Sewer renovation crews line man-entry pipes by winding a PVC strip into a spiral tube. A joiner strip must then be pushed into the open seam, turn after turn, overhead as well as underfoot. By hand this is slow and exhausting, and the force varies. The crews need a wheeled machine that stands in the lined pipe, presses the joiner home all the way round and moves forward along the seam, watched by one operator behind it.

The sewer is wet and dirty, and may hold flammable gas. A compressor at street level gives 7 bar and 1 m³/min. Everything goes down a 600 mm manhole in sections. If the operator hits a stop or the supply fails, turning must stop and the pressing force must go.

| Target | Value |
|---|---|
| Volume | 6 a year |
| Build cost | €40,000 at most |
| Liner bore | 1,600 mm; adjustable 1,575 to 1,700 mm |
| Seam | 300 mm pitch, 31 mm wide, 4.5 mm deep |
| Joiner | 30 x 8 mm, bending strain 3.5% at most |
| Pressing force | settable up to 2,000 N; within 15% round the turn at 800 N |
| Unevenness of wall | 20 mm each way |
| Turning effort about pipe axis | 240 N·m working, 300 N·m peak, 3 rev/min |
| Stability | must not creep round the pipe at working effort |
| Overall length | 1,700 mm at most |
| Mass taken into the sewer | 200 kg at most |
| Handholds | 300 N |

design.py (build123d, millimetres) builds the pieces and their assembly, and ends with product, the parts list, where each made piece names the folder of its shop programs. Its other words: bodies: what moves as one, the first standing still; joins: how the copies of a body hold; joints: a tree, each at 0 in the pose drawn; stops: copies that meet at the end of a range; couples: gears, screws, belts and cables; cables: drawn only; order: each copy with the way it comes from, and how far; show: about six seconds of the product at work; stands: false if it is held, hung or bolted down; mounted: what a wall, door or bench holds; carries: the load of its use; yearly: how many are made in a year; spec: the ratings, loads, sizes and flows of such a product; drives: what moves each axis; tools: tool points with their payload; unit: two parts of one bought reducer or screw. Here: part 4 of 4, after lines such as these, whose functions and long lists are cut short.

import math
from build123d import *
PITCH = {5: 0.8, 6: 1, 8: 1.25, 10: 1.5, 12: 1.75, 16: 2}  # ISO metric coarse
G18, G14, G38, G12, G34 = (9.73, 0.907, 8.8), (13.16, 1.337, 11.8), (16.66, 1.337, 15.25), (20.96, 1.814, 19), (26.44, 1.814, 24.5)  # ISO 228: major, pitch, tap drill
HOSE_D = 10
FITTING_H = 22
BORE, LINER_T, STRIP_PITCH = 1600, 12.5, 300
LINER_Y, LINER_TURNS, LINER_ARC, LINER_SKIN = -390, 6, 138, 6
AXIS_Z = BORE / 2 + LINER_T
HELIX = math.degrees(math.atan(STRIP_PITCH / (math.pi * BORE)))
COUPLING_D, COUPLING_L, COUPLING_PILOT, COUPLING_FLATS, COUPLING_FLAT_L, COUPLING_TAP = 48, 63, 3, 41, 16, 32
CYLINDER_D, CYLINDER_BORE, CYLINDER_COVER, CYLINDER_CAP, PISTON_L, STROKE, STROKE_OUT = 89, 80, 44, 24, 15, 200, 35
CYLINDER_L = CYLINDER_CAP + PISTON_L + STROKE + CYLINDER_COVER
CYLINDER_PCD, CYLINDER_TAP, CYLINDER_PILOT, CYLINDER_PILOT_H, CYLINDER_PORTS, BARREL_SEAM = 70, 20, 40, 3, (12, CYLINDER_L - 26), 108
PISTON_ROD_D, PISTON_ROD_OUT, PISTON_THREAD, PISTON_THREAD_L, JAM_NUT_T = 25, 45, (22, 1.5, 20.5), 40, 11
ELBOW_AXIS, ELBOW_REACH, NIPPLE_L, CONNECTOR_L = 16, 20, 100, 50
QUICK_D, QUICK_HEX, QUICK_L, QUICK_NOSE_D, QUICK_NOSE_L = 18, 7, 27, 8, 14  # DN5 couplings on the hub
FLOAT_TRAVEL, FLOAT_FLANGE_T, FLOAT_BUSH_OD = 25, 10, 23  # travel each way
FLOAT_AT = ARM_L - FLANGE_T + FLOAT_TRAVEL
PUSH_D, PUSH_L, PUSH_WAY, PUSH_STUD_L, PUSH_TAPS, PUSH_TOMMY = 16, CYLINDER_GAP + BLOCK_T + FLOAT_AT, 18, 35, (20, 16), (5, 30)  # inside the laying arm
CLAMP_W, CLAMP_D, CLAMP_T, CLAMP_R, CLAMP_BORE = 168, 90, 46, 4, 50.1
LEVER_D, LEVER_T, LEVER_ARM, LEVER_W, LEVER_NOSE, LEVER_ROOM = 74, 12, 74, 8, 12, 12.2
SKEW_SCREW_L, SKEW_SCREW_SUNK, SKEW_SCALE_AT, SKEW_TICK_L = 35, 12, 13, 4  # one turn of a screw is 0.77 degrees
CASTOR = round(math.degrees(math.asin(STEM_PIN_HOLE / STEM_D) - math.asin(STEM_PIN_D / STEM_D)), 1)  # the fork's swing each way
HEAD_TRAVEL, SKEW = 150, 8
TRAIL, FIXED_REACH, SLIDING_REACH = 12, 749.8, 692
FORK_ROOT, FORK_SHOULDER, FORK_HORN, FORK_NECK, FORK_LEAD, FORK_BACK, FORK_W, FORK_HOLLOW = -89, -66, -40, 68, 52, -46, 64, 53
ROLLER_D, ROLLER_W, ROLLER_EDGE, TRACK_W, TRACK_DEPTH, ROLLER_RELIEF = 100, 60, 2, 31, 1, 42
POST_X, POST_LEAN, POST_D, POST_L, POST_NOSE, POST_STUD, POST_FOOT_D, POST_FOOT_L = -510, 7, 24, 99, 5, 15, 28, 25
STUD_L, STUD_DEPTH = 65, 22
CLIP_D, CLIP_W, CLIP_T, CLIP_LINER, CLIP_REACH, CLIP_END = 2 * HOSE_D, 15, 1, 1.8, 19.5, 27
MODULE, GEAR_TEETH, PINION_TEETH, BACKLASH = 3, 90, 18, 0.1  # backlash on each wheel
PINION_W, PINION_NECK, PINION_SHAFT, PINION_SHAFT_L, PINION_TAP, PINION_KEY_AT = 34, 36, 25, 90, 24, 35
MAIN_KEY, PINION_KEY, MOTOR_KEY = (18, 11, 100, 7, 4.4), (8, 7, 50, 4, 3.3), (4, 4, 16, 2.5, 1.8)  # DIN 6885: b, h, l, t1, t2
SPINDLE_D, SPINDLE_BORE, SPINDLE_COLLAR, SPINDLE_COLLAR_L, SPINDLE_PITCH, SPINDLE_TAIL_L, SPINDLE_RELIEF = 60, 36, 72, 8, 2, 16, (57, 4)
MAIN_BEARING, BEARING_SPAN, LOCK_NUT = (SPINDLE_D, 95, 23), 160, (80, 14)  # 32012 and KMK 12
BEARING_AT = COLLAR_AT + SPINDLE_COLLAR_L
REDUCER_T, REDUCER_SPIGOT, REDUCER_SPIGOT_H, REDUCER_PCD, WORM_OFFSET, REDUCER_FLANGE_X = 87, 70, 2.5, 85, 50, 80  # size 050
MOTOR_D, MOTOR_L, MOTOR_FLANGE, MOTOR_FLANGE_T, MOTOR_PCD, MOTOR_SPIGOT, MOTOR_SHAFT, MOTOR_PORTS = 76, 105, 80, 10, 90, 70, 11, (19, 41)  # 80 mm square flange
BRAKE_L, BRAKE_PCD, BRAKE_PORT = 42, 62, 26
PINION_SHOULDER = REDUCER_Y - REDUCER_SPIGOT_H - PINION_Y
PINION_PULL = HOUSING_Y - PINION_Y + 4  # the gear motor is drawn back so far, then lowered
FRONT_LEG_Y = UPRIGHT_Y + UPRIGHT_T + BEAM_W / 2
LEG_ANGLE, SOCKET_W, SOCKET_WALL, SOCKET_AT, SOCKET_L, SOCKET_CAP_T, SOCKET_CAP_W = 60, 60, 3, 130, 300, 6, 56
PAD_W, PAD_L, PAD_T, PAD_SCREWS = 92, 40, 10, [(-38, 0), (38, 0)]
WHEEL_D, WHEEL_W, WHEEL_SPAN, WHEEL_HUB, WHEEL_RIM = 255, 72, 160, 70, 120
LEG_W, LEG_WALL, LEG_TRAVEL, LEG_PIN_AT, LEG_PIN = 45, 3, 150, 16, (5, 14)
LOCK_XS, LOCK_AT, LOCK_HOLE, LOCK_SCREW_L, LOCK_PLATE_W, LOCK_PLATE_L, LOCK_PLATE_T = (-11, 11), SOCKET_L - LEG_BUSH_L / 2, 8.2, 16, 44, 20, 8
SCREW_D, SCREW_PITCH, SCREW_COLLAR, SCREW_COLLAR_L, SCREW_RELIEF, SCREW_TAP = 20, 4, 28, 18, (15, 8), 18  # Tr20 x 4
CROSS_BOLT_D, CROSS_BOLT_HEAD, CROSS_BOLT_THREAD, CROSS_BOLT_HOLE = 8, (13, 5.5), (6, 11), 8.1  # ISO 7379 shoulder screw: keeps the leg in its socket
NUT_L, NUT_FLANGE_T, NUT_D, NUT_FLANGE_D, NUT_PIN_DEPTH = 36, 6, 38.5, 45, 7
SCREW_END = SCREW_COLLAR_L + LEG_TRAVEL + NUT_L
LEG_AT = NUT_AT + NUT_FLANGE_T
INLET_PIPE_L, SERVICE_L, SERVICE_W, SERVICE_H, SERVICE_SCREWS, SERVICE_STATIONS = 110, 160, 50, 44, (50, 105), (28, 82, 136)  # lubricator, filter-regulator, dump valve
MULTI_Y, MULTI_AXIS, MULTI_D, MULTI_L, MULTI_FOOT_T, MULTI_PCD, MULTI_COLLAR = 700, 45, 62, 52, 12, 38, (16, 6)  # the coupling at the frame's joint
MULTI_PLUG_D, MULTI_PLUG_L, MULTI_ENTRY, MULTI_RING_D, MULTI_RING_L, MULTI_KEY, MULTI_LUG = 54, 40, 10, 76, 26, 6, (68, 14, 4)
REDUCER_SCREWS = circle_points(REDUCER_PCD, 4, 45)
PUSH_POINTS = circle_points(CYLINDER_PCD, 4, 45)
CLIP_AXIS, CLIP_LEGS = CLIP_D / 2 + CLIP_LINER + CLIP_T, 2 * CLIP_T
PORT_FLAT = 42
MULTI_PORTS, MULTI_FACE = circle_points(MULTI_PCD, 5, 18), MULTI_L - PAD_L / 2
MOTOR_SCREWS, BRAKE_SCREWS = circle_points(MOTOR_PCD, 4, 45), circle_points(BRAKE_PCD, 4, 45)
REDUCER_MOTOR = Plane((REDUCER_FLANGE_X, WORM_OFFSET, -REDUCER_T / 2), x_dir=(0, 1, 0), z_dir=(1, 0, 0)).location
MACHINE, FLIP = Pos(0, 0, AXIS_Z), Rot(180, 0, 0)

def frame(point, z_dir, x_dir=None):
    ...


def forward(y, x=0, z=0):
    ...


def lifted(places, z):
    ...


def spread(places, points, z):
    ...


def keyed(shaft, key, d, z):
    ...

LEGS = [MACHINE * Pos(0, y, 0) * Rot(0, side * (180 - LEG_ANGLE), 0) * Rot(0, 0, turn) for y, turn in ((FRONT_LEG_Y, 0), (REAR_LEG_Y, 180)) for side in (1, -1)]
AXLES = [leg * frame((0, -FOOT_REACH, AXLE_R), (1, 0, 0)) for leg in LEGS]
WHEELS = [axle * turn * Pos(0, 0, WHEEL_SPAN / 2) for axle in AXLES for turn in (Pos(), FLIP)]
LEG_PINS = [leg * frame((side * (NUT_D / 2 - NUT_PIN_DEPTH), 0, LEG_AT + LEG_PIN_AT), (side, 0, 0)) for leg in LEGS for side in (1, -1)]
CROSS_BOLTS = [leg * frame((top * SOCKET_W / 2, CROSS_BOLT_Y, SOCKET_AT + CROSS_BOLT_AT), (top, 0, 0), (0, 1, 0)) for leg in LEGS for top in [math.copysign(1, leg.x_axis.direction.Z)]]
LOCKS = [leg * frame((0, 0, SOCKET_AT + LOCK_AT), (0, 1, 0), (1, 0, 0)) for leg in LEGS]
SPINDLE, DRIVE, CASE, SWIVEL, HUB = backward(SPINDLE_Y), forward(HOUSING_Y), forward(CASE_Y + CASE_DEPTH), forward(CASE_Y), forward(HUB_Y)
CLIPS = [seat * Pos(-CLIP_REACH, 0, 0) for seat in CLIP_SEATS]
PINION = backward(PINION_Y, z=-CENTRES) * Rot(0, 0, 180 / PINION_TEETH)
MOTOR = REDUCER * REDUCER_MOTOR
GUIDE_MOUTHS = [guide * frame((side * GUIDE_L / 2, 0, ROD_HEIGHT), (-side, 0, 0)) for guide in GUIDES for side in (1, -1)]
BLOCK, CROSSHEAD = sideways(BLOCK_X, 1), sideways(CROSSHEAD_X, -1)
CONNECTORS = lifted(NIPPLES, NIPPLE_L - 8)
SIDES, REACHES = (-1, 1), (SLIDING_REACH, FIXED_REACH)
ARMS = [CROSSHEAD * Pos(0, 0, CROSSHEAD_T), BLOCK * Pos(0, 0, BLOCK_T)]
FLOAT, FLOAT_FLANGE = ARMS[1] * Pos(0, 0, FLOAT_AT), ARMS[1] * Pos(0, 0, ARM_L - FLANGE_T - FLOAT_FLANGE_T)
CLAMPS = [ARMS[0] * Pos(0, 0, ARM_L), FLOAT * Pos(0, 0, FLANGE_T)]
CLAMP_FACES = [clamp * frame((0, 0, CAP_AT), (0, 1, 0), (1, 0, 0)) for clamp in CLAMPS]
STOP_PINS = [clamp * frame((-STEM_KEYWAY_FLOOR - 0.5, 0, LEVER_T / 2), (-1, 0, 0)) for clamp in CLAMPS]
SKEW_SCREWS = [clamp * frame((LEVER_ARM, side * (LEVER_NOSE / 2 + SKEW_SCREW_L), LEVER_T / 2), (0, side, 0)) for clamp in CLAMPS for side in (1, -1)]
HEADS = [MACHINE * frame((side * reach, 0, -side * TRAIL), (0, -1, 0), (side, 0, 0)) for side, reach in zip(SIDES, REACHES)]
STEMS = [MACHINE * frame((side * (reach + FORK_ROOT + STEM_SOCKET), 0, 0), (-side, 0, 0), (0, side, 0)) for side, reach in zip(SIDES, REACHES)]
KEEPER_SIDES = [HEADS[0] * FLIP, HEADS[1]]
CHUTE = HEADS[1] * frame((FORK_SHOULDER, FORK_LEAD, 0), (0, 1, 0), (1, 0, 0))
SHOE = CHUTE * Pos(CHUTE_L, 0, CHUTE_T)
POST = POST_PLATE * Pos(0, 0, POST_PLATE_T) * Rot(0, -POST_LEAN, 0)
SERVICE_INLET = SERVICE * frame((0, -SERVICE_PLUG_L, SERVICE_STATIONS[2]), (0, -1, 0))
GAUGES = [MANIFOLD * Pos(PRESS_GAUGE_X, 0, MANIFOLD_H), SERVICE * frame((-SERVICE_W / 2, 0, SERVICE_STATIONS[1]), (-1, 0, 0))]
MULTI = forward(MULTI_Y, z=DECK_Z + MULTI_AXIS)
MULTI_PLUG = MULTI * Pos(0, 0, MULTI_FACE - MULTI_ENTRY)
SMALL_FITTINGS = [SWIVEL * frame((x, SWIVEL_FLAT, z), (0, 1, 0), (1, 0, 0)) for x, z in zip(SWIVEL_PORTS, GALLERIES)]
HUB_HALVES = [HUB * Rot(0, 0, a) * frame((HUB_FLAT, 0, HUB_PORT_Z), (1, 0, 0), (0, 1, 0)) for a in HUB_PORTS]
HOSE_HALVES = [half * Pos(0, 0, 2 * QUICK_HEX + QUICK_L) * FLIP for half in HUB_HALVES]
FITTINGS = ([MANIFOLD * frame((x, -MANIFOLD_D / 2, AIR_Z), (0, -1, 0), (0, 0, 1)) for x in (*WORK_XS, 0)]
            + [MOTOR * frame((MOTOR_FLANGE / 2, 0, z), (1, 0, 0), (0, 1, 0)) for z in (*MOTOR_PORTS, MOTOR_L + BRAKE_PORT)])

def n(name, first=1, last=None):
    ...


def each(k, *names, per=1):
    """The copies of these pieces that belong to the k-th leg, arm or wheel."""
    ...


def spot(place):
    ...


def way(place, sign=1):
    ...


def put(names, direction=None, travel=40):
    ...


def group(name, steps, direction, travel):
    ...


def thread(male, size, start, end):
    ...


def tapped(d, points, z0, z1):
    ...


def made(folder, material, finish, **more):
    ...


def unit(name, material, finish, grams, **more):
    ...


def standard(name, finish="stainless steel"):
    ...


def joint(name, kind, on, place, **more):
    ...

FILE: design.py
def hose(body, finish, start, points, end, end_body=None):
    """From one fitting's mouth through points (place, heading) of the machine into another's."""
    between = [[body, spot(MACHINE * Pos(point)), list(heading)] for point, heading in points]
    return {"d": HOSE_D, "finish": finish, "through": [[body, spot(start), way(start)], *between, [end_body or body, spot(end), way(end, -1)]]}


def through_clips(k, clips, sides):
    """One of the two hoses that lie side by side in each of these clips."""
    places = [clip * frame((side * (0.5 - k) * HOSE_D, 0, CLIP_AXIS), (0, side, 0)) for clip, side in zip(clips, sides)]
    return [(spot(MACHINE.inverse() * place * Pos(0, 0, along)), way(place)) for place in places for along in (-CLIP_W / 2, CLIP_W / 2)]


AL, SS, SS_BAR, POM, ALLOY = "aluminium 6061-T6", "stainless steel 304", "stainless steel 303", "acetal (POM)", "alloy steel 42CrMo4"
SILVER, BRIGHT, WHITE, DARK, NYLON, ACETAL = "aluminium", "stainless steel", "white paint", "blackened steel", "#85837c plastic", "#c9c9c4 plastic"
FRONT, BACK, LEFT, RIGHT, ABOVE, BELOW = (0, -1, 0), (0, 1, 0), (-1, 0, 0), (1, 0, 0), (0, 0, 1), (0, 0, -1)
WHEEL = "pneumatic wheel 10 x 2.75, 255 x 72, two sealed 6004 bearings, 120 kg"
TAPER = "taper roller bearing 32012, 60 x 95 x 23"
WORM_BOX = "worm reducer size 050, 100:1, hollow shaft 25, torque limiter set to 63 N m"
AIR_MOTOR = "reversible vane air motor 0.4 kW at 3000 rpm, 1.3 N m, 6 bar, two shaft ends"
AIR_BRAKE = "spring-applied, air-released brake 3 N m, bore 11"
AIR_CYLINDER = "round air cylinder 80 x 200, double-acting, G3/8, 2510 N at 5 bar"
PRESS_VALVE = "hand lever valve 5/3, exhaust centre, sub-base; held at press or retract by its own air, centres when that is dumped"
SERVICE_UNIT = "air service unit G1/2, 10 bar: inlet plug, lockable emergency dump valve with soft start, backflow filter-regulator set to 6 bar, lubricator"
HOSE_CLIP = "P-clip 20 mm, band 15 wide, rubber-lined stainless steel, M6"
RUN_VALVE = "hand lever valve 5/3, spring-centred, closed centre, with exhaust throttles, sub-base"
STOP_VALVE, REGULATOR, GAUGE = "emergency stop valve 3/2, latching mushroom, sub-base", "relieving diaphragm air regulator for lubricated air, 0.5 to 5 bar, locking knob, sub-base", "sealed stainless manometer, dial 50, 10 bar, rear stem G1/4"
PRESS_GAUGE = "sealed stainless manometer, dial 50, 6 bar, rear stem G1/4"
CASTOR_UNIT = "double-row angular contact ball bearing 3204-2RS, 20 x 47 x 20.6, stainless"
MULTI_UNIT = "keyed multi-coupling for five 10 mm air tubes, DN6, self-sealing in both halves, bayonet ring, with foot, 10 bar"
QUICK_A, QUICK_B = [f"quick coupling DN5, self-sealing in both halves, {hub} G1/8 with {end} for 10 mm tube, 10 bar" for hub, end in (("socket", "plug"), ("plug", "socket"))]
RED = "#c4162a plastic"
TR20, M60 = (SCREW_D, SCREW_PITCH), (SPINDLE_D, SPINDLE_PITCH)
HEAD_NAMES = ("reaction", "laying")
HEAD_MOUNTS = ("press", "float")
SKEW_SCREW_NAMES = [f"{name} skew screw {j}" for name in HEAD_NAMES for j in (1, 2)]
HEAD_RANGES = [[-gap, HEAD_TRAVEL - gap] for gap in (reach + FORK_ROOT - abs(clamp.position.X) - CLAMP_T for reach, clamp in zip(REACHES, CLAMPS))]
PRESS_STROKE = FIXED_REACH - SLIDING_REACH
LEG_TURNS = 360 * LEG_TRAVEL / 2 / SCREW_PITCH
ROLLER_TURNS = BORE / ROLLER_D
WHEEL_ROLL = math.degrees(STRIP_PITCH / (WHEEL_D / 2))
WHEEL_SENSES = [math.copysign(1, wheel.z_axis.direction.cross(LEGS[k // 2].z_axis.direction).Y) for k, wheel in enumerate(WHEELS)]
OUT_OF_LINER = {"travel": LINER_TURNS * STRIP_PITCH + STRIP_PITCH}
RETRACTED = {"float": -FLOAT_TRAVEL, "press": -STROKE_OUT}
MOUTHS, SMALL_MOUTHS, CYLINDER_MOUTHS = lifted(FITTINGS, FITTING_H), lifted(SMALL_FITTINGS, FITTING_H), lifted(CONNECTORS, CONNECTOR_L)
HUB_MOUTHS = lifted([half * FLIP for half in HOSE_HALVES], FITTING_H - QUICK_HEX)
SOCKET_MOUTHS, PLUG_MOUTHS = [place * FLIP for place in spread([MULTI], MULTI_PORTS, -PAD_L / 2 - MULTI_COLLAR[1])], spread([MULTI_PLUG], MULTI_PORTS, MULTI_PLUG_L + MULTI_COLLAR[1])
# Place and heading of each bend; none is under 30 mm.
BENDS_TO_SWIVEL = [([((86, 550, -32), (0.8, -1, 0.4)), ((180, 432, 0), (0.7, -1, 0.2)), ((236, 346, 22), (0.8, -1, 0.4)), ((252, 276, 34), (-0.1, -1, 0.5))], ((2, 240, 178), (-1, 0, -1))),
                   ([((104, 540, -36), (0.7, -1, 0.5)), ((158, 470, -18), (0.7, -1, 0.3)), ((210, 390, -2), (0.6, -1, 0.3)), ((234, 342, 10), (0.4, -1, 0.3))], ((22, 234, 170), (-1, -0.3, -0.9)))]
AIR_LINES = [  # colour, manifold's fitting, way to the multi-coupling, its port, way from there, far end
    *[(colour, MOUTHS[1 - k], [((130 - 8 * k, 830, -82 - 12 * k), (-1, -0.55, 0.1))], port_number, [*BENDS_TO_SWIVEL[k][0], *through_clips(k, CLIPS, (-1, 1)), BENDS_TO_SWIVEL[k][1]], SMALL_MOUTHS[k])
      for k, (colour, port_number) in enumerate((("#4a1418 plastic", 0), ("#5a3018 plastic", 4)))],
    ("black plastic", MOUTHS[2], [], 3, [((38, 558, -56), (0.7, -1, 0.4)), ((80, 508, -30), (0.6, -1, 0.4)), ((104, 406, 2), (-0.2, -1, -0.3))], MOUTHS[5]),
    ("green plastic", MOUTHS[3], [], 1, [((40, 562, -28), (0.6, -1, 0.3)), ((92, 488, -4), (0.6, -1, 0.3)), ((120, 410, 4), (-0.1, -1, -0.3))], MOUTHS[6]),
    ("blue plastic", MOUTHS[4], [], 2, [((42, 556, -38), (0.9, -1, 0.3)), ((152, 444, -4), (0.7, -1, 0)), ((200, 386, -10), (0.6, -1, -0.8))], MOUTHS[7]),
]


def skew_setting(k, angle):
    """The lever at this angle, with both its screws against it."""
    turn = 360 * LEVER_ARM * math.sin(math.radians(angle)) / PITCH[6]
    return {f"{HEAD_NAMES[k]} skew": angle, SKEW_SCREW_NAMES[2 * k]: turn, SKEW_SCREW_NAMES[2 * k + 1]: -turn}


SKEW_TURNS = skew_setting(0, SKEW)[SKEW_SCREW_NAMES[0]]


def frame_steps(k):
    """The sockets of the front or the rear frame."""
    return [step for leg in (2 * k, 2 * k + 1) for step in group(f"socket {leg + 1}", [put(each(leg, "Socket")), put(each(leg, "Socket cap"), way(LEGS[leg], -1)),
                                                                                     put(each(leg, "Lock plate"), way(LOCKS[leg])), put(each(leg, "Socket nut"), way(CROSS_BOLTS[leg], -1))], ABOVE, 40)]


def leg_steps(k):
    out, back, wheels = way(LEGS[k]), way(LEGS[k], -1), (2 * k, 2 * k + 1)
    jack = [put(each(k, "Leg screw")), put(each(k, "Thrust washer"), back), put(each(k, "Leg nut"), out, 130), put(each(k, "Stop washer"), out), put(each(k, "Stop screw"), out)]
    leg = [put(each(k, "Foot")), put(each(k, "Axle boss"), way(AXLES[k]), 100), put(each(k, "Leg tube"), back), put(each(k + 4, "Leg bush"), back, 220), put(each(k, "Leg bush"), back),
           *group(f"jack {k + 1}", jack, back, 150), *[put(each(w, "Leg nut pin"), way(LEG_PINS[w]), 20) for w in wheels], put(each(k, "Wheel axle"), way(AXLES[k]), 220),
           *[put(each(w, *names), way(WHEELS[w]), 110) for w in wheels for names in (("Wheel bearings", "Wheel rim", "Tyre"), ("Wheel washer",), ("Wheel nut",))]]
    return [*group(f"leg {k + 1}", leg, out, 350), put(each(k, "Leg bolt"), way(CROSS_BOLTS[k]), 80), put(each(k, "Lock screw", per=2), way(LOCKS[k]))]


def head_steps(k):
    out, back, near, far, top = way(ARMS[k]), way(ARMS[k], -1), way(KEEPER_SIDES[k]), way(KEEPER_SIDES[k], -1), way(CLAMP_FACES[k])
    bearings = [each(b, "Roller bearing outer", "Roller bearing inner") for b in (2 * k, 2 * k + 1)]
    roller = [put(each(k, "Roller")), put(bearings[0], near), put(each(k, "Roller sleeve"), far, 60), put(bearings[1], far)]
    fork = [put(each(k, "Fork base")), put(each(k, "Castor bearing outer", "Castor bearing inner"), back)]
    clamp = [put(each(k, "Clamp block")), put(each(k, "Clamp dowel", per=2), back), *group(f"{HEAD_NAMES[k]} lever", [put(each(k, "Skew lever")), put(each(k, "Stop pin"), way(STOP_PINS[k]))], back, 40),
             *[put(each(s, "Skew screw"), way(SKEW_SCREWS[s]), 50) for s in (2 * k, 2 * k + 1)], put(each(k, "Stem"), back, 140), put(each(k, "Clamp cap"), top, 60), put(each(k, "Clamp screw", per=2), top, 60)]
    head = [*group(f"{HEAD_NAMES[k]} fork", fork, out, 40), put(each(k, "Stem pin"), near, 70), put(each(k, "Cheek"), far), put(each(2 * k + 1, "Cheek screw", per=2), far),
            put(each(k, "Roller axle"), far, 100), put(each(2 * k + 1, "Roller ring"), near, 100), *group(f"{HEAD_NAMES[k]} roller", roller, near, 100), put(each(2 * k, "Roller ring"), near),
            put(each(k, "Keeper cheek"), near), put(each(2 * k, "Cheek screw", per=2), near), put(each(k, "Keeper"), out), put(each(k, "Keeper screw", per=2), near)]
    head += [put("Joiner guide-1", way(CHUTE)), put(n("Joiner guide screw", 1, 2), way(CHUTE)), put("Seam shoe-1", way(SHOE)), put(n("Shoe screw", 1, 2), way(SHOE))] * (k == 1)
    return group(f"{HEAD_NAMES[k]} clamp", clamp + head, out, 220)


def arm_steps(k):
    out, back = way(ARMS[k]), way(ARMS[k], -1)
    ends = ([put("Arm flange-2", out), put("Post plate-1", ABOVE), put("Post foot-1", ABOVE)], [put("Float flange-1", out), put(n("Float bush", 1, 4), back)])
    return [put(each(k + 2, "Dowel", per=2), out), *group(f"{HEAD_NAMES[k]} arm", [put(each(k, "Arm tube")), put(each(2 * k, "Arm flange"), back), *ends[k]], out, (40, FLOAT_AT + 10)[k]), put(each(k, "Arm screw", per=4), out)]


def guide_steps(k):
    steps = [put(each(k, "Guide housing")), *[put(each(m, name), way(GUIDE_MOUTHS[m], -1)) for m in (2 * k, 2 * k + 1) for name in ("Guide bush", "Rod wiper")]]
    return [*group(f"guide {k + 1}", steps, FRONT, 40), put(each(k, "Guide screw", per=8), FRONT, 70)]


REAR_FRAME_STEPS = [put("Spine-1"), put("Spine flange-2", FRONT), put("Cross beam-2", BACK), *frame_steps(1), put("Tether eye-1", BACK), put(n("Ballast eye", 1, 2), BELOW),
                    put(n("Mounting pad", 1, 2), ABOVE), put("Service bracket-1", LEFT), put("Feed post-1", ABOVE), put("Dowel-10", FRONT)]
FRAME_STEPS = [put("Spine stub-1"), put("Spine flange-1", BACK), put("Cross beam-1", FRONT), *frame_steps(0), put("Upright-1", FRONT), put(n("Gusset", 1, 2), ABOVE), put("Dowel-9", BACK),
               *group("rear frame", REAR_FRAME_STEPS, BACK, 40), put(n("Spine screw", 1, 4), BACK), put(n("Spine nut", 1, 4), FRONT, 20)]
MOTOR_STEPS = [put(["Air motor body-1", "Air motor rotor-1"]), put(n("Motor key", 1, 2), ABOVE, 20), put(["Brake body-1", "Brake disc-1"], RIGHT), put(n("Brake screw", 1, 4), RIGHT, 60),
               put(["Reducer case-1", "Reducer wheel-1", "Reducer worm-1"], LEFT), put(n("Motor screw", 1, 4), RIGHT, 170), put(n("Hose fitting", 6, 8), ABOVE),
               put("Reducer flange-1", FRONT), put(n("Reducer screw", 1, 4), FRONT),
               *group("pinion", [put("Pinion-1"), put("Pinion key-1", way(keyed(PINION, PINION_KEY, PINION_SHAFT, 0)))], FRONT, 120), put("Pinion washer-1", BACK), put("Pinion screw-1", BACK)]
SWIVEL_STEPS = [put("Swivel ring-1"), put("Swivel O-ring-2", FRONT), put("Swivel O-ring-1", BACK), put("Swivel O-ring-3", FRONT), put(n("Swivel fitting", 1, 2), ABOVE),
                put("Gear case-1", BACK), put(n("Swivel screw", 1, 4), BACK), put("Front seal-1", BACK)]
DRIVE_STEPS = [put("Bearing housing-1"), put("Grease nipple-1", ABOVE), put("Bearing cup-1", FRONT), put("Bearing cup-2", BACK, 50), put("Drive plate-1", FRONT), put(n("Drive plate screw", 1, 6), FRONT),
               put(n("Case dowel", 1, 2), FRONT), *group("spindle", [put("Spindle-1"), put("Bearing cone-1", BACK, 220), put("Spindle key-1", RIGHT)], FRONT, 230),
               put("Bearing cone-2", BACK, 80), put("Nut spacer-1", BACK, 60), put("Spindle nut-2", BACK), put(["Filler plug-1", "Drain plug-1"], BACK),
               put("Gear-1", FRONT, 140), *group("case", SWIVEL_STEPS, FRONT, 140), put(n("Case screw", 1, 6), FRONT, 70),
               *group("hub", [put("Hub-1"), put(n("Passage plug", 1, 2), FRONT), put(n("Rotor stud", 1, 6), FRONT), put("Hub socket-1", way(HUB_HALVES[0])), put("Hub plug-1", way(HUB_HALVES[1]))], FRONT, 120),
               put("Spindle nut-1", FRONT), *[put(each(k, "Hose clip band", "Hose clip liner"), FRONT) for k in range(2)], put(n("Clip washer", 1, 2), FRONT), put(n("Clip screw", 1, 2), FRONT, 80)]
GEAR_MOTOR_STEPS = [{"group": "gear motor", "steps": MOTOR_STEPS}, {"put": ["@gear motor"], "path": [[0, PINION_PULL, 0], [0, 0, -250]]}, put(n("Reducer flange screw", 1, 4), BACK)]
FLOAT_STEPS = [put("Head plate-1", RIGHT), put(n("Push rod screw", 1, 4), RIGHT), *head_steps(1), put(n("Float pillar", 1, 4), LEFT, 80), put(n("Pillar screw", 1, 4), LEFT, 100)]
CYLINDER_STEPS = [put(["Cylinder body-1", "Cylinder rod-1"]), put(n("Push rod stud", 1, 4), RIGHT), put(n("Push rod", 1, 4), RIGHT),
                  *group("end block", [put("End block-1"), put(n("Push bush", 1, 4), RIGHT)], RIGHT, PUSH_L), put("Jam nut-1", LEFT, 60), put("Rod coupling-1", LEFT),
                  put(n("Speed elbow", 1, 2), FRONT), put(n("Port pipe", 1, 2), BELOW), put(["Quick coupling-1", "Hose connector-1"], BELOW)]
ROTOR_STEPS = [put("Drum-1", FRONT, 60), put(n("Rotor nut", 1, 6), FRONT, 120),
               *group("plate", [put("Rotor plate-1"), put(n("Dowel", 1, 4), FRONT), put("Joiner horn-1", BACK), put(n("Horn washer", 1, 2), BACK), put(n("Horn screw", 1, 2), BACK),
                                put(each(2, "Hose clip band", "Hose clip liner"), BACK), put("Clip washer-3", BACK), put("Loop clip screw-1", BACK)], FRONT, 110),
               put(n("Plate screw", 1, 4), FRONT), *guide_steps(0), *guide_steps(1), *group("cylinder", CYLINDER_STEPS, FRONT, 110),
               put(n("Block screw", 1, 3), FRONT, 110), put(n("Ear screw", 1, 2), FRONT, 50),
               *group("crosshead", [put("Crosshead-1"), put(n("Guide rod", 1, 2), RIGHT), put(n("Rod screw", 1, 2), LEFT, 70)], LEFT, 420), put("Coupling screw-1", LEFT, 80),
               *arm_steps(0), put("Guide post-1", way(POST)), *head_steps(0), *[{"put": n("Arm screw", first, first + 1), "path": [[40, 0, 0], [0, 0, rise]]} for first, rise in ((9, -120), (11, 120))],
               *arm_steps(1), *FLOAT_STEPS, put("Hose plug-1", way(HUB_HALVES[0]), 20), put("Hose socket-1", way(HUB_HALVES[1]), 20)]
FEED_STEPS = [put("Feed tube-1", BACK, 620), put("Feed tube screw-1", ABOVE), put("Feed mouth-1", BACK), put(n("Mouth washer", 1, 2), BACK), put(n("Mouth screw", 1, 2), BACK)]
CONTROL_STEPS = [*group("manifold", [put("Manifold-1"), put("Supply plug-1", LEFT), put("Gallery plug-1", RIGHT), put(n("Hose fitting", 1, 5), FRONT),
                                     put("Inlet pipe-1", FRONT), put(["Service unit-1", "Dump button-1"], FRONT)], ABOVE, 160),
                 put(n("Bracket washer", 1, 2), RIGHT), put(n("Bracket screw", 1, 2), RIGHT),
                 put(n("Pad screw", 1, 2), ABOVE, 60), put(["Multi-coupling socket-1", "Multi-coupling plug-1"], ABOVE), put(n("Multi-coupling screw", 1, 2), ABOVE, 90),
                 put(["Press gauge case-1", "Press gauge dial-1"], ABOVE), put(["Gauge case-1", "Gauge dial-1"], way(GAUGES[1])),
                 *[put([body + "-1", handle + "-1"], ABOVE, 80) for body, handle in (("Press valve", "Press lever"), ("Regulator", "Regulator knob"), ("Stop valve", "Stop button"), ("Rotor valve", "Rotor lever"))],
                 put(n("Valve screw", 1, 8), ABOVE, 60)]

product = {
    "name": "Spiral-liner joining machine",
    "yearly": 6,
    "pieces": {
        "Liner": unit("spirally wound PVC sewer liner, 1600 bore, lower part", "PVC", "#c4c3bc plastic", 22000, prop=True),
        "Spine": made("spine", SS, BRIGHT), "Cross beam": made("cross_beam", SS, BRIGHT), "Socket": made("socket", SS, BRIGHT), "Socket cap": made("socket_cap", SS, BRIGHT),
        "Upright": made("upright", SS, BRIGHT), "Gusset": made("gusset", SS, BRIGHT), "Tether eye": made("tether_eye", SS, BRIGHT), "Mounting pad": made("pad", SS, BRIGHT),
        "Spine stub": made("spine_stub", SS, BRIGHT), "Spine flange": made("spine_flange", SS, BRIGHT), "Lock plate": made("lock_plate", SS, BRIGHT), "Ballast eye": made("tether_eye", SS, BRIGHT),
        "Service bracket": made("service_bracket", SS, BRIGHT), "Feed post": made("feed_post", SS, BRIGHT), "Feed tube": made("feed_tube", AL, SILVER), "Feed mouth": made("feed_mouth", "PA12", NYLON),
        "Leg bush": made("leg_bush", POM, ACETAL),
        "Leg tube": made("leg_tube", AL, SILVER), "Foot": made("foot", AL, SILVER), "Axle boss": made("axle_boss", AL, SILVER),
        "Leg nut": made("leg_nut", "phosphor bronze", "bronze", threads=[thread(False, TR20, (0, 0, 0), (0, 0, NUT_L))]),
        "Leg screw": made("leg_screw", SS_BAR, BRIGHT, threads=[thread(True, TR20, (0, 0, SCREW_COLLAR_L + SCREW_RELIEF[1]), (0, 0, SCREW_END))]),
        "Thrust washer": made("thrust_washer", "phosphor bronze", "bronze"),
        "Wheel axle": made("wheel_axle", "stainless steel 316", BRIGHT),
        "Bearing housing": made("bearing_housing", AL, SILVER), "Rear cover": made("rear_cover", AL, SILVER), "Spindle": made("spindle", "stainless steel 420", BRIGHT),

        "Gear": made("gear", ALLOY, "steel"), "Pinion": made("pinion", ALLOY, "steel"), "Pinion washer": made("pinion_washer", SS_BAR, BRIGHT),
        "Nut spacer": made("nut_spacer", SS_BAR, BRIGHT), "Reducer flange": made("reducer_flange", AL, SILVER),
        "Drive plate": made("drive_plate", AL, WHITE), "Gear case": made("gear_case", "aluminium A356", WHITE),
        "Swivel ring": made("swivel_ring", AL, SILVER), "Hub": made("hub", "aluminium 7075-T6", SILVER), "Drum": made("drum", AL, SILVER),
        "Joiner horn": made("joiner_horn", "PA12", NYLON), "Rotor plate": made("rotor_plate", AL, SILVER),
        "Guide housing": made("guide_housing", AL, SILVER), "Guide rod": made("guide_rod", "hardened shaft steel", "chrome"),
        "End block": made("end_block", AL, SILVER), "Crosshead": made("crosshead", AL, SILVER), "Rod coupling": made("rod_coupling", "steel C45", DARK, threads=[thread(False, PISTON_THREAD, (0, 0, COUPLING_L), (0, 0, COUPLING_L - COUPLING_TAP))]),
        "Arm tube": made("arm_tube", AL, SILVER), "Arm flange": made("arm_flange", AL, SILVER), "Float flange": made("float_flange", AL, SILVER), "Float pillar": made("float_pillar", SS_BAR, BRIGHT),
        "Push rod": made("push_rod", AL, SILVER), "Push bush": made("push_bush", POM, ACETAL), "Head plate": made("head_plate", AL, SILVER), "Skew lever": made("skew_lever", AL, SILVER),
        "Post plate": made("post_plate", AL, SILVER), "Post foot": made("post_foot", AL, SILVER, threads=tapped(10, [(0, 0)], POST_FOOT_L, POST_FOOT_L - POST_STUD - 2.5)),
        "Guide post": made("guide_post", SS_BAR, "chrome", threads=[thread(True, (10, PITCH[10]), (0, 0, -POST_STUD), (0, 0, -3))]),
        "Clamp block": made("clamp_block", AL, SILVER), "Clamp cap": made("clamp_cap", AL, SILVER), "Stem": made("stem", AL, SILVER), "Fork base": made("fork_base", AL, SILVER),
        "Cheek": made("cheek", AL, SILVER), "Keeper cheek": made("keeper_cheek", AL, SILVER), "Keeper": made("keeper", SS, BRIGHT),
        "Roller": made("roller", POM, ACETAL), "Roller axle": made("roller_axle", "stainless steel 316", BRIGHT),
        "Roller sleeve": made("roller_sleeve", SS_BAR, BRIGHT), "Roller ring": made("roller_ring", SS_BAR, BRIGHT), "Joiner guide": made("joiner_guide", POM, "black plastic"),
        "Seam shoe": made("seam_shoe", POM, "black plastic"), "Manifold": made("manifold", AL, SILVER),
        "Wheel bearings": unit(WHEEL, "stainless steel", BRIGHT, 200), "Wheel rim": unit(WHEEL, "PA6-GF30", "black plastic", 450), "Tyre": unit(WHEEL, "rubber", "black rubber", 750),
        "Bearing cup": unit(TAPER, "bearing steel 100Cr6", "ground steel", 190), "Bearing cone": unit(TAPER, "bearing steel 100Cr6", "ground steel", 400),
        "Spindle nut": unit("self-locking bearing nut KMK 12, M60 x 2", "steel C45", DARK, 220, threads=[thread(False, M60, (0, 0, 0), (0, 0, LOCK_NUT[1]))]),
        "Spindle key": unit("parallel key DIN6885 A 18 x 11 x 100", "steel C45", "steel", 149), "Pinion key": unit("parallel key DIN6885 A 8 x 7 x 50, steel C45", "steel C45", "steel", 21),
        "Motor key": unit("parallel key DIN6885 A 4 x 4 x 16, steel C45", "steel C45", "steel", 2),
        "Reducer case": unit(WORM_BOX, "aluminium", "grey paint", 2000, threads=tapped(8, REDUCER_SCREWS, 0, -14) + [thread(False, (6, 1), spot(REDUCER_MOTOR * Pos(x, y, 0)), spot(REDUCER_MOTOR * Pos(x, y, -12))) for x, y in MOTOR_SCREWS]),
        "Reducer wheel": unit(WORM_BOX, "bronze and steel", "bronze", 1200), "Reducer worm": unit(WORM_BOX, "hardened steel", "ground steel", 500),
        "Air motor body": unit(AIR_MOTOR, "cast iron", "grey paint", 1700, threads=tapped(5, BRAKE_SCREWS, MOTOR_L, MOTOR_L - 12) + [thread(False, G14, (MOTOR_FLANGE / 2, 0, z), (MOTOR_FLANGE / 2 - 9, 0, z)) for z in MOTOR_PORTS]),
        "Air motor rotor": unit(AIR_MOTOR, "steel", "steel", 650),
        "Brake body": unit(AIR_BRAKE, "aluminium and steel", "black paint", 700, threads=[thread(False, G14, (MOTOR_FLANGE / 2, 0, BRAKE_PORT), (MOTOR_FLANGE / 2 - 9, 0, BRAKE_PORT))]),
        "Brake disc": unit(AIR_BRAKE, "steel", "steel", 110),
        "Front seal": unit("rotary shaft seal 90 x 110 x 12, type AS, nbr", "rubber", "black rubber", 83), "Rear seal": unit("rotary shaft seal 50 x 72 x 8, type AS, nbr", "rubber", "black rubber", 35),
        "Swivel O-ring": standard("ORING 90x3", "black rubber"),
        # Wrapped bushes are drawn with their outside as sold and their bore as fitted
        "Float bush": unit("wrapped composite bush 20 x 23 x 10", "bronze with PTFE lining", "bronze", 8),
        "Guide bush": unit("wrapped composite bush 25 x 28 x 25", "bronze with PTFE lining", "bronze", 23), "Rod wiper": unit("steel-cased rod wiper 25 x 35 x 7, nbr lip", "rubber", "black rubber", 11),
        "Cylinder body": unit(AIR_CYLINDER, "aluminium", SILVER, 2200, threads=tapped(10, PUSH_POINTS, 0, CYLINDER_TAP) + [thread(False, G38, (PORT_FLAT, 0, z), (PORT_FLAT - 10, 0, z)) for z in CYLINDER_PORTS]),
        "Cylinder rod": unit(AIR_CYLINDER, "stainless steel", "chrome", 1450, threads=[thread(True, PISTON_THREAD, (0, 0, CYLINDER_L + PISTON_ROD_OUT - PISTON_THREAD_L), (0, 0, CYLINDER_L + PISTON_ROD_OUT))]),
        "Jam nut": unit("thin hexagon nut M22 x 1.5, A2", SS, BRIGHT, 42, threads=[thread(False, PISTON_THREAD, (0, 0, 0), (0, 0, JAM_NUT_T))]),
        "Speed elbow": unit("dual speed control elbow G3/8 to G1/4, meter-in and meter-out, swivelling, 10 bar", "brass", "nickel", 70, threads=[thread(True, G38, (0, 0, 0), (0, 0, -8)), thread(False, G14, (ELBOW_REACH, 0, ELBOW_AXIS), (ELBOW_REACH - 10, 0, ELBOW_AXIS))]),
        "Hub socket": unit(QUICK_A, "brass", "nickel", 45, threads=[thread(True, G18, (0, 0, 0), (0, 0, -6.5))]), "Hose plug": unit(QUICK_A, "brass", "nickel", 28),
        "Hub plug": unit(QUICK_B, "brass", "nickel", 20, threads=[thread(True, G18, (0, 0, 0), (0, 0, -6.5))]), "Hose socket": unit(QUICK_B, "brass", "nickel", 55),
        "Multi-coupling socket": unit(MULTI_UNIT, "aluminium", SILVER, 450), "Multi-coupling plug": unit(MULTI_UNIT, "aluminium", "black paint", 330),
        "Leg bolt": unit("shoulder screw ISO7379 8 x 60, M6, A2", SS, BRIGHT, 31, threads=[thread(True, (6, PITCH[6]), (0, 0, -SOCKET_W), (0, 0, -SOCKET_W - CROSS_BOLT_THREAD[1]))]),
        "Push rod stud": unit("threaded stud DIN976 M10 x 35, A2", SS, BRIGHT, 18, threads=[thread(True, (10, PITCH[10]), (0, 0, 0), (0, 0, PUSH_STUD_L))]),
        "Castor bearing outer": unit(CASTOR_UNIT, "stainless steel 420", BRIGHT, 105), "Castor bearing inner": unit(CASTOR_UNIT, "stainless steel 420", BRIGHT, 55),
        "Port pipe": unit("barrel nipple G1/4 x 100", SS, BRIGHT, 65, threads=[thread(True, G14, (0, 0, z), (0, 0, z + 11)) for z in (0, NIPPLE_L - 11)]),
        "Quick coupling": unit("quick coupling G1/4 female for 10 mm hose, 10 bar", "brass", "brass", 65, threads=[thread(False, G14, (0, 0, 0), (0, 0, 10))]),
        "Hose connector": unit("hose connector G1/4 female for 10 mm hose, 10 bar", "brass", "#b8323c plastic", 45, threads=[thread(False, G14, (0, 0, 0), (0, 0, 10))]),
        "Swivel fitting": unit("push-in pneumatic fitting G1/8, 10 mm tube, straight, 10 bar", "brass", "nickel", 22, threads=[thread(True, G18, (0, 0, 0), (0, 0, -6.5))]),
        "Hose fitting": unit("push-in pneumatic fitting G1/4, 10 mm tube, straight, 10 bar", "brass", "nickel", 25, threads=[thread(True, G14, (0, 0, 0), (0, 0, -6.5))]),
        "Supply plug": unit("taper screw plug DIN906 R1/2", "brass", "brass", 24, threads=[thread(True, G12, (0, 0, 0), (0, 0, -10))]),
        **{name: unit("taper screw plug DIN906 R1/4", "brass", "brass", 9, threads=[thread(True, G14, (0, 0, 0), (0, 0, -10))]) for name in ("Gallery plug", "Drain plug")},
        "Filler plug": unit("taper screw plug DIN906 R3/4", "brass", "brass", 48, threads=[thread(True, G34, (0, 0, 0), (0, 0, -12))]),
        "Grease nipple": unit("grease nipple M6, DIN 71412 A, straight, A2", SS, BRIGHT, 3, threads=[thread(True, (6, PITCH[6]), (0, 0, -5.5), (0, 0, 0))]),
        "Hose clip band": unit(HOSE_CLIP, SS, BRIGHT, 13), "Hose clip liner": unit(HOSE_CLIP, "rubber", "black rubber", 3),
        "Inlet pipe": unit("barrel nipple G1/2 x 110", SS, BRIGHT, 140, threads=[thread(True, G12, (0, 0, z), (0, 0, z + 14)) for z in (0, INLET_PIPE_L - 14)]),
        "Service unit": unit(SERVICE_UNIT, "aluminium", "grey paint", 1400,
                             threads=[thread(False, G12, (0, 0, 0), (0, 0, 12)), thread(False, G14, (-SERVICE_W / 2, 0, SERVICE_STATIONS[1]), (13 - SERVICE_W / 2, 0, SERVICE_STATIONS[1])),
                                      *[thread(False, (6, PITCH[6]), (SERVICE_W / 2, 0, z), (SERVICE_W / 2 - 11, 0, z)) for z in SERVICE_SCREWS]]),
        "Dump button": unit(SERVICE_UNIT, "plastic", "red plastic", 25),
        "Press valve": unit(PRESS_VALVE, "aluminium", "grey paint", 240), "Press lever": unit(PRESS_VALVE, "steel and plastic", "black plastic", 50),
        "Regulator": unit(REGULATOR, "aluminium", "grey paint", 220), "Regulator knob": unit(REGULATOR, "plastic", "blue plastic", 25),
        "Stop valve": unit(STOP_VALVE, "aluminium", "yellow paint", 230), "Stop button": unit(STOP_VALVE, "plastic", "red plastic", 25),
        "Rotor valve": unit(RUN_VALVE, "aluminium", "grey paint", 240), "Rotor lever": unit(RUN_VALVE, "steel and plastic", "black plastic", 50),
        "Gauge case": unit(GAUGE, "brass and stainless steel", BRIGHT, 90, threads=[thread(True, G14, (0, 0, 0), (0, 0, -11))]), "Gauge dial": unit(GAUGE, "aluminium", WHITE, 4),
        "Press gauge case": unit(PRESS_GAUGE, "brass and stainless steel", BRIGHT, 90, threads=[thread(True, G14, (0, 0, 0), (0, 0, -11))]), "Press gauge dial": unit(PRESS_GAUGE, "aluminium", WHITE, 4),
        "Roller bearing outer": standard("BEARING 6204"), "Roller bearing inner": standard("BEARING 6204"),
        # Spring pins are drawn as fitted; free, they are 0.4 to 0.5 larger
        "Leg nut pin": unit("spring pin ISO8752 5 x 14, A2", "stainless spring steel 301", BRIGHT, 1.4), "Stem pin": unit("spring pin ISO8752 5 x 60, A2", "stainless spring steel 301", BRIGHT, 6),
        "Stop washer": unit("heavy washer DIN6340 M8, 23 x 4, A2", SS, BRIGHT, 11), **{name: unit("large washer ISO7093 M6 x 18, A2", SS, BRIGHT, 3) for name in ("Horn washer", "Bracket washer", "Mouth washer")},
        **{name: unit("flange nut M10, DIN 6923, A4", "stainless steel 316", BRIGHT, 12, threads=tapped(10, [(0, 0)], 0, 10)) for name in ("Rotor nut", "Spine nut")},
        "Rotor stud": unit("stud DIN835 M10 x 45, A2", SS, BRIGHT, 36, threads=[thread(True, (10, PITCH[10]), (0, 0, a), (0, 0, b)) for a, b in ((0, STUD_DEPTH), (STUD_L - 26, STUD_L))]),
        "Lock screw": unit("set screw with brass tip M8 x 16, A2", SS, BRIGHT, 4, threads=[thread(True, (8, PITCH[8]), (0, 0, 1.9), (0, 0, LOCK_SCREW_L))]),
        "Wheel washer": standard("ISO7089 M16"), "Clip washer": standard("ISO7089 M6"), "Wheel nut": standard("ISO7040 M16"), "Socket nut": standard("ISO4032 M6"),
        **{name: standard("ISO2338 8x20") for name in ("Dowel", "Clamp dowel", "Case dowel")}, "Stop pin": standard("ISO2338 8x16"), "Passage plug": standard("ISO4026 M6x6"), "Skew screw": standard("ISO4026 M6x35"),
        "Drive plate screw": standard("ISO10642 M8x20"), "Plate screw": standard("ISO10642 M10x30"), "Cheek screw": standard("ISO10642 M8x20"), "Joiner guide screw": standard("ISO10642 M5x25"),
        "Stop screw": standard("ISO4762 M8x16"), "Pinion screw": standard("ISO10642 M8x25"), "Motor screw": standard("ISO4762 M6x20"), "Brake screw": standard("ISO4762 M5x50"),
        "Case screw": standard("ISO4762 M6x60"), "Swivel screw": standard("ISO4762 M6x16"), "Cover screw": standard("ISO4762 M8x35"), "Horn screw": standard("ISO4762 M6x20"),
        "Upright screw": standard("ISO10642 M8x25"), "Spine screw": standard("ISO4762 M10x30"), "Bracket screw": standard("ISO4762 M6x16"), "Mouth screw": standard("ISO4762 M6x20"),
        "Feed tube screw": standard("ISO4026 M6x8"),
        "Reducer screw": standard("ISO10642 M8x20"), "Reducer flange screw": standard("ISO4762 M8x20"), "Clip screw": standard("ISO4762 M6x65"), "Loop clip screw": standard("ISO4762 M6x16"),
        "Guide screw": standard("ISO4762 M8x60", DARK), "Block screw": standard("ISO4762 M10x100", DARK), "Ear screw": standard("ISO4762 M10x35"),
        "Push rod screw": standard("ISO10642 M6x20"), "Shoe screw": standard("ISO4762 M5x25"), "Multi-coupling screw": standard("ISO4762 M8x20"),
        "Coupling screw": standard("ISO4762 M16x65"), "Rod screw": standard("ISO4762 M12x55", DARK), "Arm screw": standard("ISO4762 M10x25", DARK), "Pillar screw": standard("ISO4762 M10x90"),
        "Clamp screw": standard("ISO4762 M8x50", DARK), "Keeper screw": standard("ISO4762 M6x12", DARK), "Pad screw": standard("ISO4762 M8x35"), "Valve screw": standard("ISO4762 M5x40"),
    },
    "bodies": {
        "liner": ["Liner-1"],
        "carriage": [*each(0, "Spine", "Spine stub", "Upright", "Tether eye", "Bearing housing", "Grease nipple", "Drive plate", "Filler plug", "Drain plug", "Reducer flange", "Reducer case",
                           "Air motor body", "Brake body", "Gear case", "Front seal", "Swivel ring", "Rear cover", "Rear seal", "Feed post", "Feed tube", "Feed tube screw", "Feed mouth",
                           "Manifold", "Press valve", "Press lever", "Regulator", "Regulator knob", "Stop valve", "Stop button", "Rotor valve", "Rotor lever",
                           "Supply plug", "Gallery plug", "Inlet pipe", "Service unit", "Dump button", "Service bracket", "Gauge case", "Gauge dial", "Press gauge case", "Press gauge dial",
                           "Multi-coupling socket", "Multi-coupling plug"),
                     *each(0, "Cross beam", "Spine flange", "Gusset", "Ballast eye", "Bearing cup", "Case dowel", "Swivel fitting", "Bracket washer", "Bracket screw", "Mounting pad", "Pad screw",
                           "Multi-coupling screw", "Mouth washer", "Mouth screw", "Hose clip band", "Hose clip liner", "Clip washer", "Clip screw", per=2),
                     *n("Swivel O-ring", 1, 3),
                     *each(0, "Socket", "Socket cap", "Lock plate", "Leg bolt", "Socket nut", "Spine screw", "Spine nut", "Motor screw", "Brake screw", "Swivel screw", "Upright screw", "Reducer screw",
                           "Reducer flange screw", per=4),
                     *each(0, "Cover screw", "Case screw", "Drive plate screw", per=6), *each(0, "Lock screw", "Valve screw", "Hose fitting", per=8), *n("Leg bush", 5, 8), *n("Dowel", 9, 10)],
        "rotor": [*each(0, "Spindle", "Spindle key", "Nut spacer", "Gear", "Hub", "Drum", "Joiner horn", "Rotor plate", "End block", "Float flange",
                        "Hub socket", "Hose plug", "Hub plug", "Hose socket", "Loop clip screw"), *each(2, "Hose clip band", "Hose clip liner", "Clip washer"),
                  *each(0, "Bearing cone", "Spindle nut", "Passage plug", "Horn washer", "Horn screw", "Guide housing", "Ear screw", per=2),
                  *each(0, "Guide bush", "Rod wiper", "Push bush", "Float bush", "Plate screw", "Dowel", per=4), *each(0, "Rotor stud", "Rotor nut", per=6), *n("Guide screw", 1, 16),
                  *n("Block screw", 1, 3), "Arm tube-2", "Arm flange-3", *n("Dowel", 7, 8), *n("Arm screw", 5, 8)],
        "press": [*each(0, "Cylinder rod", "Jam nut", "Rod coupling", "Crosshead", "Coupling screw", "Post plate", "Post foot", "Guide post", "Arm tube", "Clamp block", "Clamp cap"),
                  *each(0, "Guide rod", "Rod screw", "Arm flange", "Clamp screw", "Clamp dowel", per=2), *n("Dowel", 5, 6), *n("Arm screw", 1, 4), *n("Arm screw", 9, 12)],
        "float": [*each(0, "Cylinder body", "Quick coupling", "Hose connector", "Head plate"), *each(0, "Speed elbow", "Port pipe", per=2), *each(1, "Clamp block", "Clamp cap"),
                  *each(1, "Clamp screw", "Clamp dowel", per=2), *each(0, "Push rod", "Push rod stud", "Push rod screw", "Float pillar", "Pillar screw", per=4)],
        **{f"{name} skew": each(k, "Skew lever", "Stop pin") for k, name in enumerate(HEAD_NAMES)},
        **{name: each(k, "Skew screw") for k, name in enumerate(SKEW_SCREW_NAMES)},
        "pinion": each(0, "Pinion", "Pinion key", "Pinion washer", "Pinion screw", "Reducer wheel"),
        "motor": [*each(0, "Air motor rotor", "Reducer worm", "Brake disc"), *n("Motor key", 1, 2)],
        **{f"{name} head": each(k, "Stem", "Castor bearing inner") for k, name in enumerate(HEAD_NAMES)},
        **{f"{name} castor": [*each(k, "Fork base", "Castor bearing outer", "Stem pin", "Keeper cheek", "Cheek", "Roller sleeve", "Roller axle", "Keeper"), *each(k, "Cheek screw", per=4),
                              *each(k, "Roller bearing inner", "Roller ring", "Keeper screw", per=2),
                              *["Joiner guide-1", "Seam shoe-1", *each(0, "Joiner guide screw", "Shoe screw", per=2)] * (k == 1)] for k, name in enumerate(HEAD_NAMES)},
        **{f"{name} roller": [*each(k, "Roller"), *each(k, "Roller bearing outer", per=2)] for k, name in enumerate(HEAD_NAMES)},
        **{f"leg {k + 1}": [*each(k, "Leg tube", "Leg bush", "Foot", "Axle boss", "Leg nut", "Wheel axle"), *each(k, "Leg nut pin", "Wheel bearings", "Wheel washer", "Wheel nut", per=2)] for k in range(4)},
        **{f"leg screw {k + 1}": each(k, "Leg screw", "Thrust washer", "Stop washer", "Stop screw") for k in range(4)},
        **{f"wheel {k + 1}": each(k, "Wheel rim", "Tyre") for k in range(8)},
    },
    "joins": [  # all welds are TIG fillets
        *[[a, b, "weld"] for a, b in (("Spine stub-1", "Cross beam-1"), ("Spine stub-1", "Spine flange-1"), ("Spine-1", "Spine flange-2"), ("Spine-1", "Cross beam-2"), ("Upright-1", "Cross beam-1"),
                                      ("Service bracket-1", "Spine-1"), ("Post plate-1", "Arm tube-1"), ("Post foot-1", "Post plate-1"), ("Float flange-1", "Arm tube-2"))],
        *[[piece, "Cross beam-2", "weld"] for piece in ("Tether eye-1", "Feed post-1", *n("Ballast eye", 1, 2))], *[[*each(k, "Arm flange"), *each(k // 2, "Arm tube"), "weld"] for k in range(3)],
        *[[gusset, other, "weld"] for gusset in n("Gusset", 1, 2) for other in ("Upright-1", "Spine stub-1")], *[[pad, "Spine-1", "weld"] for pad in n("Mounting pad", 1, 2)],
        *[[*each(k, a), *each(k // per, b), "weld"] for k in range(4) for a, b, per in (("Socket", "Cross beam", 2), ("Socket cap", "Socket", 1), ("Lock plate", "Socket", 1), ("Socket nut", "Socket", 1),
                                                                                             ("Leg tube", "Foot", 1), ("Axle boss", "Foot", 1))],
        *[[*each(k, "Thrust washer", "Leg screw"), "press"] for k in range(4)], *[[bush, "Float flange-1", "press"] for bush in n("Float bush", 1, 4)],
        *[[bush, "End block-1", "press"] for bush in n("Push bush", 1, 4)], *[[dowel, "Drive plate-1", "press"] for dowel in n("Case dowel", 1, 2)],
        *[[*each(k, "Leg nut pin"), *each(k // 2, "Leg nut"), "press"] for k in range(8)],
        *[[*each(k, a), *each(k // 2, b), "press"] for k in range(4) for a, b in (("Guide bush", "Guide housing"), ("Rod wiper", "Guide housing"), ("Roller bearing outer", "Roller"), ("Clamp dowel", "Clamp block"))],
        *[[*each(k, a, b), "press"] for k in range(2) for a, b in (("Stop pin", "Skew lever"), ("Stem pin", "Fork base"), ("Castor bearing outer", "Fork base"), ("Castor bearing inner", "Stem"))],
        *[[dowel, seat, "press"] for dowel, seat in zip(n("Dowel", 1, 10), ["Rotor plate-1"] * 4 + ["Crosshead-1"] * 2 + ["End block-1"] * 2 + n("Spine flange", 1, 2))],
        *[[cup, "Bearing housing-1", "press"] for cup in n("Bearing cup", 1, 2)],
        *[[cone, "Spindle-1", "press"] for cone in n("Bearing cone", 1, 2)],
        ["Front seal-1", "Gear case-1", "press"], ["Rear seal-1", "Rear cover-1", "press"],
        *[[ring, "Swivel ring-1", "press"] for ring in n("Swivel O-ring", 1, 3)],  # they lie in grooves, squeezed 17% by the hub
    ],
    "joints": [
        {**joint("travel", "slide", "liner", forward(FRONT_LEG_Y), range=[-100, OUT_OF_LINER["travel"]], lifts_off=True, comes_out=True), "moves": "carriage"},
        joint("rotor", "hinge", "carriage", SPINDLE * Pos(0, 0, BEARING_AT), after=RETRACTED),
        joint("pinion", "hinge", "carriage", PINION * Pos(0, 0, PINION_SHOULDER + REDUCER_T / 2)),
        joint("motor", "hinge", "carriage", MOTOR),
        joint("float", "slide", "rotor", FLOAT_FLANGE, range=[-FLOAT_TRAVEL, FLOAT_TRAVEL], after={"press": FLOAT_TRAVEL}, holds_by="load"),  # the two walls centre it
        joint("press", "slide", "float", CROSSHEAD, range=[-STROKE_OUT, STROKE - STROKE_OUT], after={"float": -FLOAT_TRAVEL}),  # the cylinder's stroke
        *[joint(f"{name} skew", "hinge", HEAD_MOUNTS[k], CLAMPS[k], range=[-SKEW, SKEW], after={screw: SKEW_TURNS for screw in SKEW_SCREW_NAMES[2 * k:2 * k + 2]}, holds_by=each(k, "Clamp cap", "Stem"))
          for k, name in enumerate(HEAD_NAMES)],
        *[joint(name, "screw", HEAD_MOUNTS[k // 2], SKEW_SCREWS[k], pitch=PITCH[6], range=[-SKEW_TURNS, 360 * SKEW_SCREW_L / PITCH[6]], comes_out=True,
                after={other: value for other, value in skew_setting(k // 2, (-SKEW, SKEW)[k % 2]).items() if other != name}) for k, name in enumerate(SKEW_SCREW_NAMES)],
        *[joint(f"{name} head", "slide", f"{name} skew", CLAMPS[k], range=HEAD_RANGES[k], holds_by=each(k, "Clamp cap", "Stem")) for k, name in enumerate(HEAD_NAMES)],
        *[joint(f"{name} castor", "hinge", f"{name} head", STEMS[k], range=[-CASTOR, CASTOR], holds_by="load") for k, name in enumerate(HEAD_NAMES)],  # the wall and the seam steer them
        *[joint(f"{name} roller", "hinge", f"{name} castor", HEADS[k]) for k, name in enumerate(HEAD_NAMES)],
        *[joint(f"leg screw {k + 1}", "hinge", "carriage", LEGS[k] * Pos(0, 0, SOCKET_AT), range=[-LEG_TURNS, LEG_TURNS], after=OUT_OF_LINER) for k in range(4)],
        *[joint(f"leg {k + 1}", "slide", "carriage", LEGS[k] * Pos(0, 0, LEG_AT), range=[-LEG_TRAVEL / 2, LEG_TRAVEL / 2]) for k in range(4)],
        *[joint(f"wheel {k + 1}", "hinge", f"leg {k // 2 + 1}", WHEELS[k]) for k in range(8)],
    ],
    "stops": [
        *[{"joint": "press", "at": end, "between": ["Cylinder rod-1", "Cylinder body-1"]} for end in (-STROKE_OUT, STROKE - STROKE_OUT)],
        {"joint": "float", "at": -FLOAT_TRAVEL, "between": ["Head plate-1", "Float flange-1"]}, {"joint": "float", "at": FLOAT_TRAVEL, "between": ["Float pillar-1", "Float flange-1"]},
        *[{"joint": f"{name} skew", "at": end, "between": each(k, "Skew lever", "Clamp block")} for k, name in enumerate(HEAD_NAMES) for end in (-SKEW, SKEW)],
        *[{"joint": f"{name} head", "at": end, "between": each(k, *pair)} for k, name in enumerate(HEAD_NAMES) for end, pair in zip(HEAD_RANGES[k], (("Fork base", "Clamp block"), ("Stem", "Stop pin")))],
        *[{"joint": f"{name} castor", "at": end, "between": each(k, "Stem pin", "Stem")} for k, name in enumerate(HEAD_NAMES) for end in (-CASTOR, CASTOR)],
        *[{"joint": f"leg screw {k + 1}", "at": end, "between": each(k, "Leg nut", other)} for k in range(4) for end, other in ((LEG_TURNS, "Leg screw"), (-LEG_TURNS, "Stop washer"))],
    ],
    "carries": [{"on": [eye], "newtons": 250} for eye in n("Ballast eye", 1, 2)],
    "couples": [
        {"follows": "pinion", "drive": "rotor", "ratio": -GEAR_TEETH / PINION_TEETH, "between": ["Pinion-1", "Gear-1"]},
        {"follows": "motor", "drive": "pinion", "ratio": 100, "between": ["Reducer worm-1", "Reducer wheel-1"], "unit": True},
        *[{"follows": f"leg {k + 1}", "drive": f"leg screw {k + 1}", "ratio": -SCREW_PITCH / 360, "between": each(k, "Leg nut", "Leg screw")} for k in range(4)],
    ],
    "drives": [
        {"joint": "rotor", "by": ["Air motor body-1", "Air motor rotor-1"], "rated": 240, "peak": 300, "speed": 18, "brake": True},  # 1.3 N m x 500 x 0.47 = 305, capped by the limiter; throttled to 1,500 rpm
        {"joint": "press", "by": ["Cylinder body-1", "Cylinder rod-1"], "rated": 1000, "peak": 2510, "speed": 30},  # at 2 bar, and at the regulator's limit; the elbows set the speed
    ],
    "tools": [{"on": f"Roller-{k + 1}", "at": spot(head * Pos(ROLLER_D / 2, 0, 0)), "payload_kg": 0} for k, head in enumerate(HEADS)],  # they press, and carry nothing
    # All air, no electrics. Supply: surface compressor, 7 bar, 1 m3/min, through dump valve, 6 bar filter-regulator with its gauge, and lubricator to the stop valve.
    # Behind the stop valve: the brake (blue hose); the rotor valve, to the motor's two ports (black and green); and the regulator with its gauge,
    # then the press valve, to the swivel ring (dark red and brown) and from the hub to the cylinder (red hoses). Nothing checks the flow, so the regulator relieves the cylinder.
    # Either mushroom dumps the air, sets the brake and vents the cylinder; an upright arm sinks through the elbows' throttles. Both levers centre, so that a reset moves nothing.
    # With the rotor lever let go, the worm holds. Heads are set and the joiner is threaded with the dump valve locked off.
    # The five lines cross the frame's joint in one keyed coupling. The hub has one socket and one plug, so that its two lines can't be swapped.
    "cables": [
        hose("rotor", RED, HUB_MOUTHS[0], [((-172, 166, 62), (-0.8, -1, -0.8)), ((-130, 108, -32), (1, -0.3, -1)), *through_clips(0, CLIPS[2:], (1,)),
                                           ((-55, 60, -280), (0.55, -0.3, -1)), ((45, 15, -358), (1, -0.5, 0)), ((162, -48, -285), (0.6, -0.2, 1))], CYLINDER_MOUTHS[0], "float"),
        hose("rotor", RED, HUB_MOUTHS[1], [((-166, 142, -74), (-0.1, -1, 0.3)), ((-140, 94, -66), (1, -0.7, -0.3)), *through_clips(1, CLIPS[2:], (1,)),
                                           ((-92, 62, -262), (0.2, -0.5, -1)), ((-72, 2, -310), (0.1, -1, 0))], CYLINDER_MOUTHS[1], "float"),
        *[part for colour, start, behind, k, ahead, end in AIR_LINES for part in (hose("carriage", colour, start, behind, SOCKET_MOUTHS[k]), hose("carriage", colour, PLUG_MOUTHS[k], ahead, end))],
        # The supply hose runs on to the manhole, lashed to the line on the tether eye; only its end is drawn
        {"d": 16, "finish": "grey rubber", "through": [["carriage", spot(SERVICE_INLET), way(SERVICE_INLET)], ["carriage", [0, 800, AXIS_Z - 240], [0.6, 1, 0]], ["carriage", [90, 1200, AXIS_Z - 215], [0.2, 1, 0]],
                                                       ["carriage", [150, 1450, AXIS_Z - 320], [0.1, 0.2, -1]], ["carriage", [120, 1400, AXIS_Z - 560], [-0.4, 0, -1]], ["carriage", [20, 1520, AXIS_Z - 780], [-0.1, 1, 0]]]},
    ],
    "order": [*FRAME_STEPS, *[step for k in range(4) for step in leg_steps(k)], *group("drive", DRIVE_STEPS, FRONT, 60), put(n("Upright screw", 1, 4), BACK),
              *group("rear cover", [put("Rear cover-1"), put("Rear seal-1", FRONT)], BACK, 200), put(n("Cover screw", 1, 6), BACK, 200), *GEAR_MOTOR_STEPS, *ROTOR_STEPS, *CONTROL_STEPS, *FEED_STEPS,
              put("Liner-1", BELOW, 60)],
    "show": [
        {"move": {**skew_setting(0, HELIX), **skew_setting(1, HELIX), **RETRACTED}, "seconds": 0.6},
        {"move": {"float": 0, "press": PRESS_STROKE}, "seconds": 0.8},
        {"move": {"rotor": -360, "travel": STRIP_PITCH, "laying roller": -360 * ROLLER_TURNS, "reaction roller": -360 * ROLLER_TURNS,
                  **{f"wheel {k + 1}": sense * WHEEL_ROLL for k, sense in enumerate(WHEEL_SENSES)}}, "seconds": 4.5, "steady": True},
        {"move": RETRACTED, "seconds": 0.8},
    ],
    "stands": False,
    "mounted": ["Liner-1"],  # the host pipe holds the liner
    "spec": {
        "grams": 110000,
        "flows": [{"of": "air", "bar": 5, "in": spot(SMALL_FITTINGS[k]), "out": spot(HUB_HALVES[k]), "bore": 3} for k in range(2)],  # through the swivel to the turning hub
        "loads": [{"joint": "rotor", "newton_metres": 300}, {"joint": "press", "newtons": 2510}, {"on": "Guide post-1", "newtons": 300, "way": [0, 1, 0], "at": spot(POST * Pos(0, 0, POST_FOOT_L + POST_L))}],
    },
}
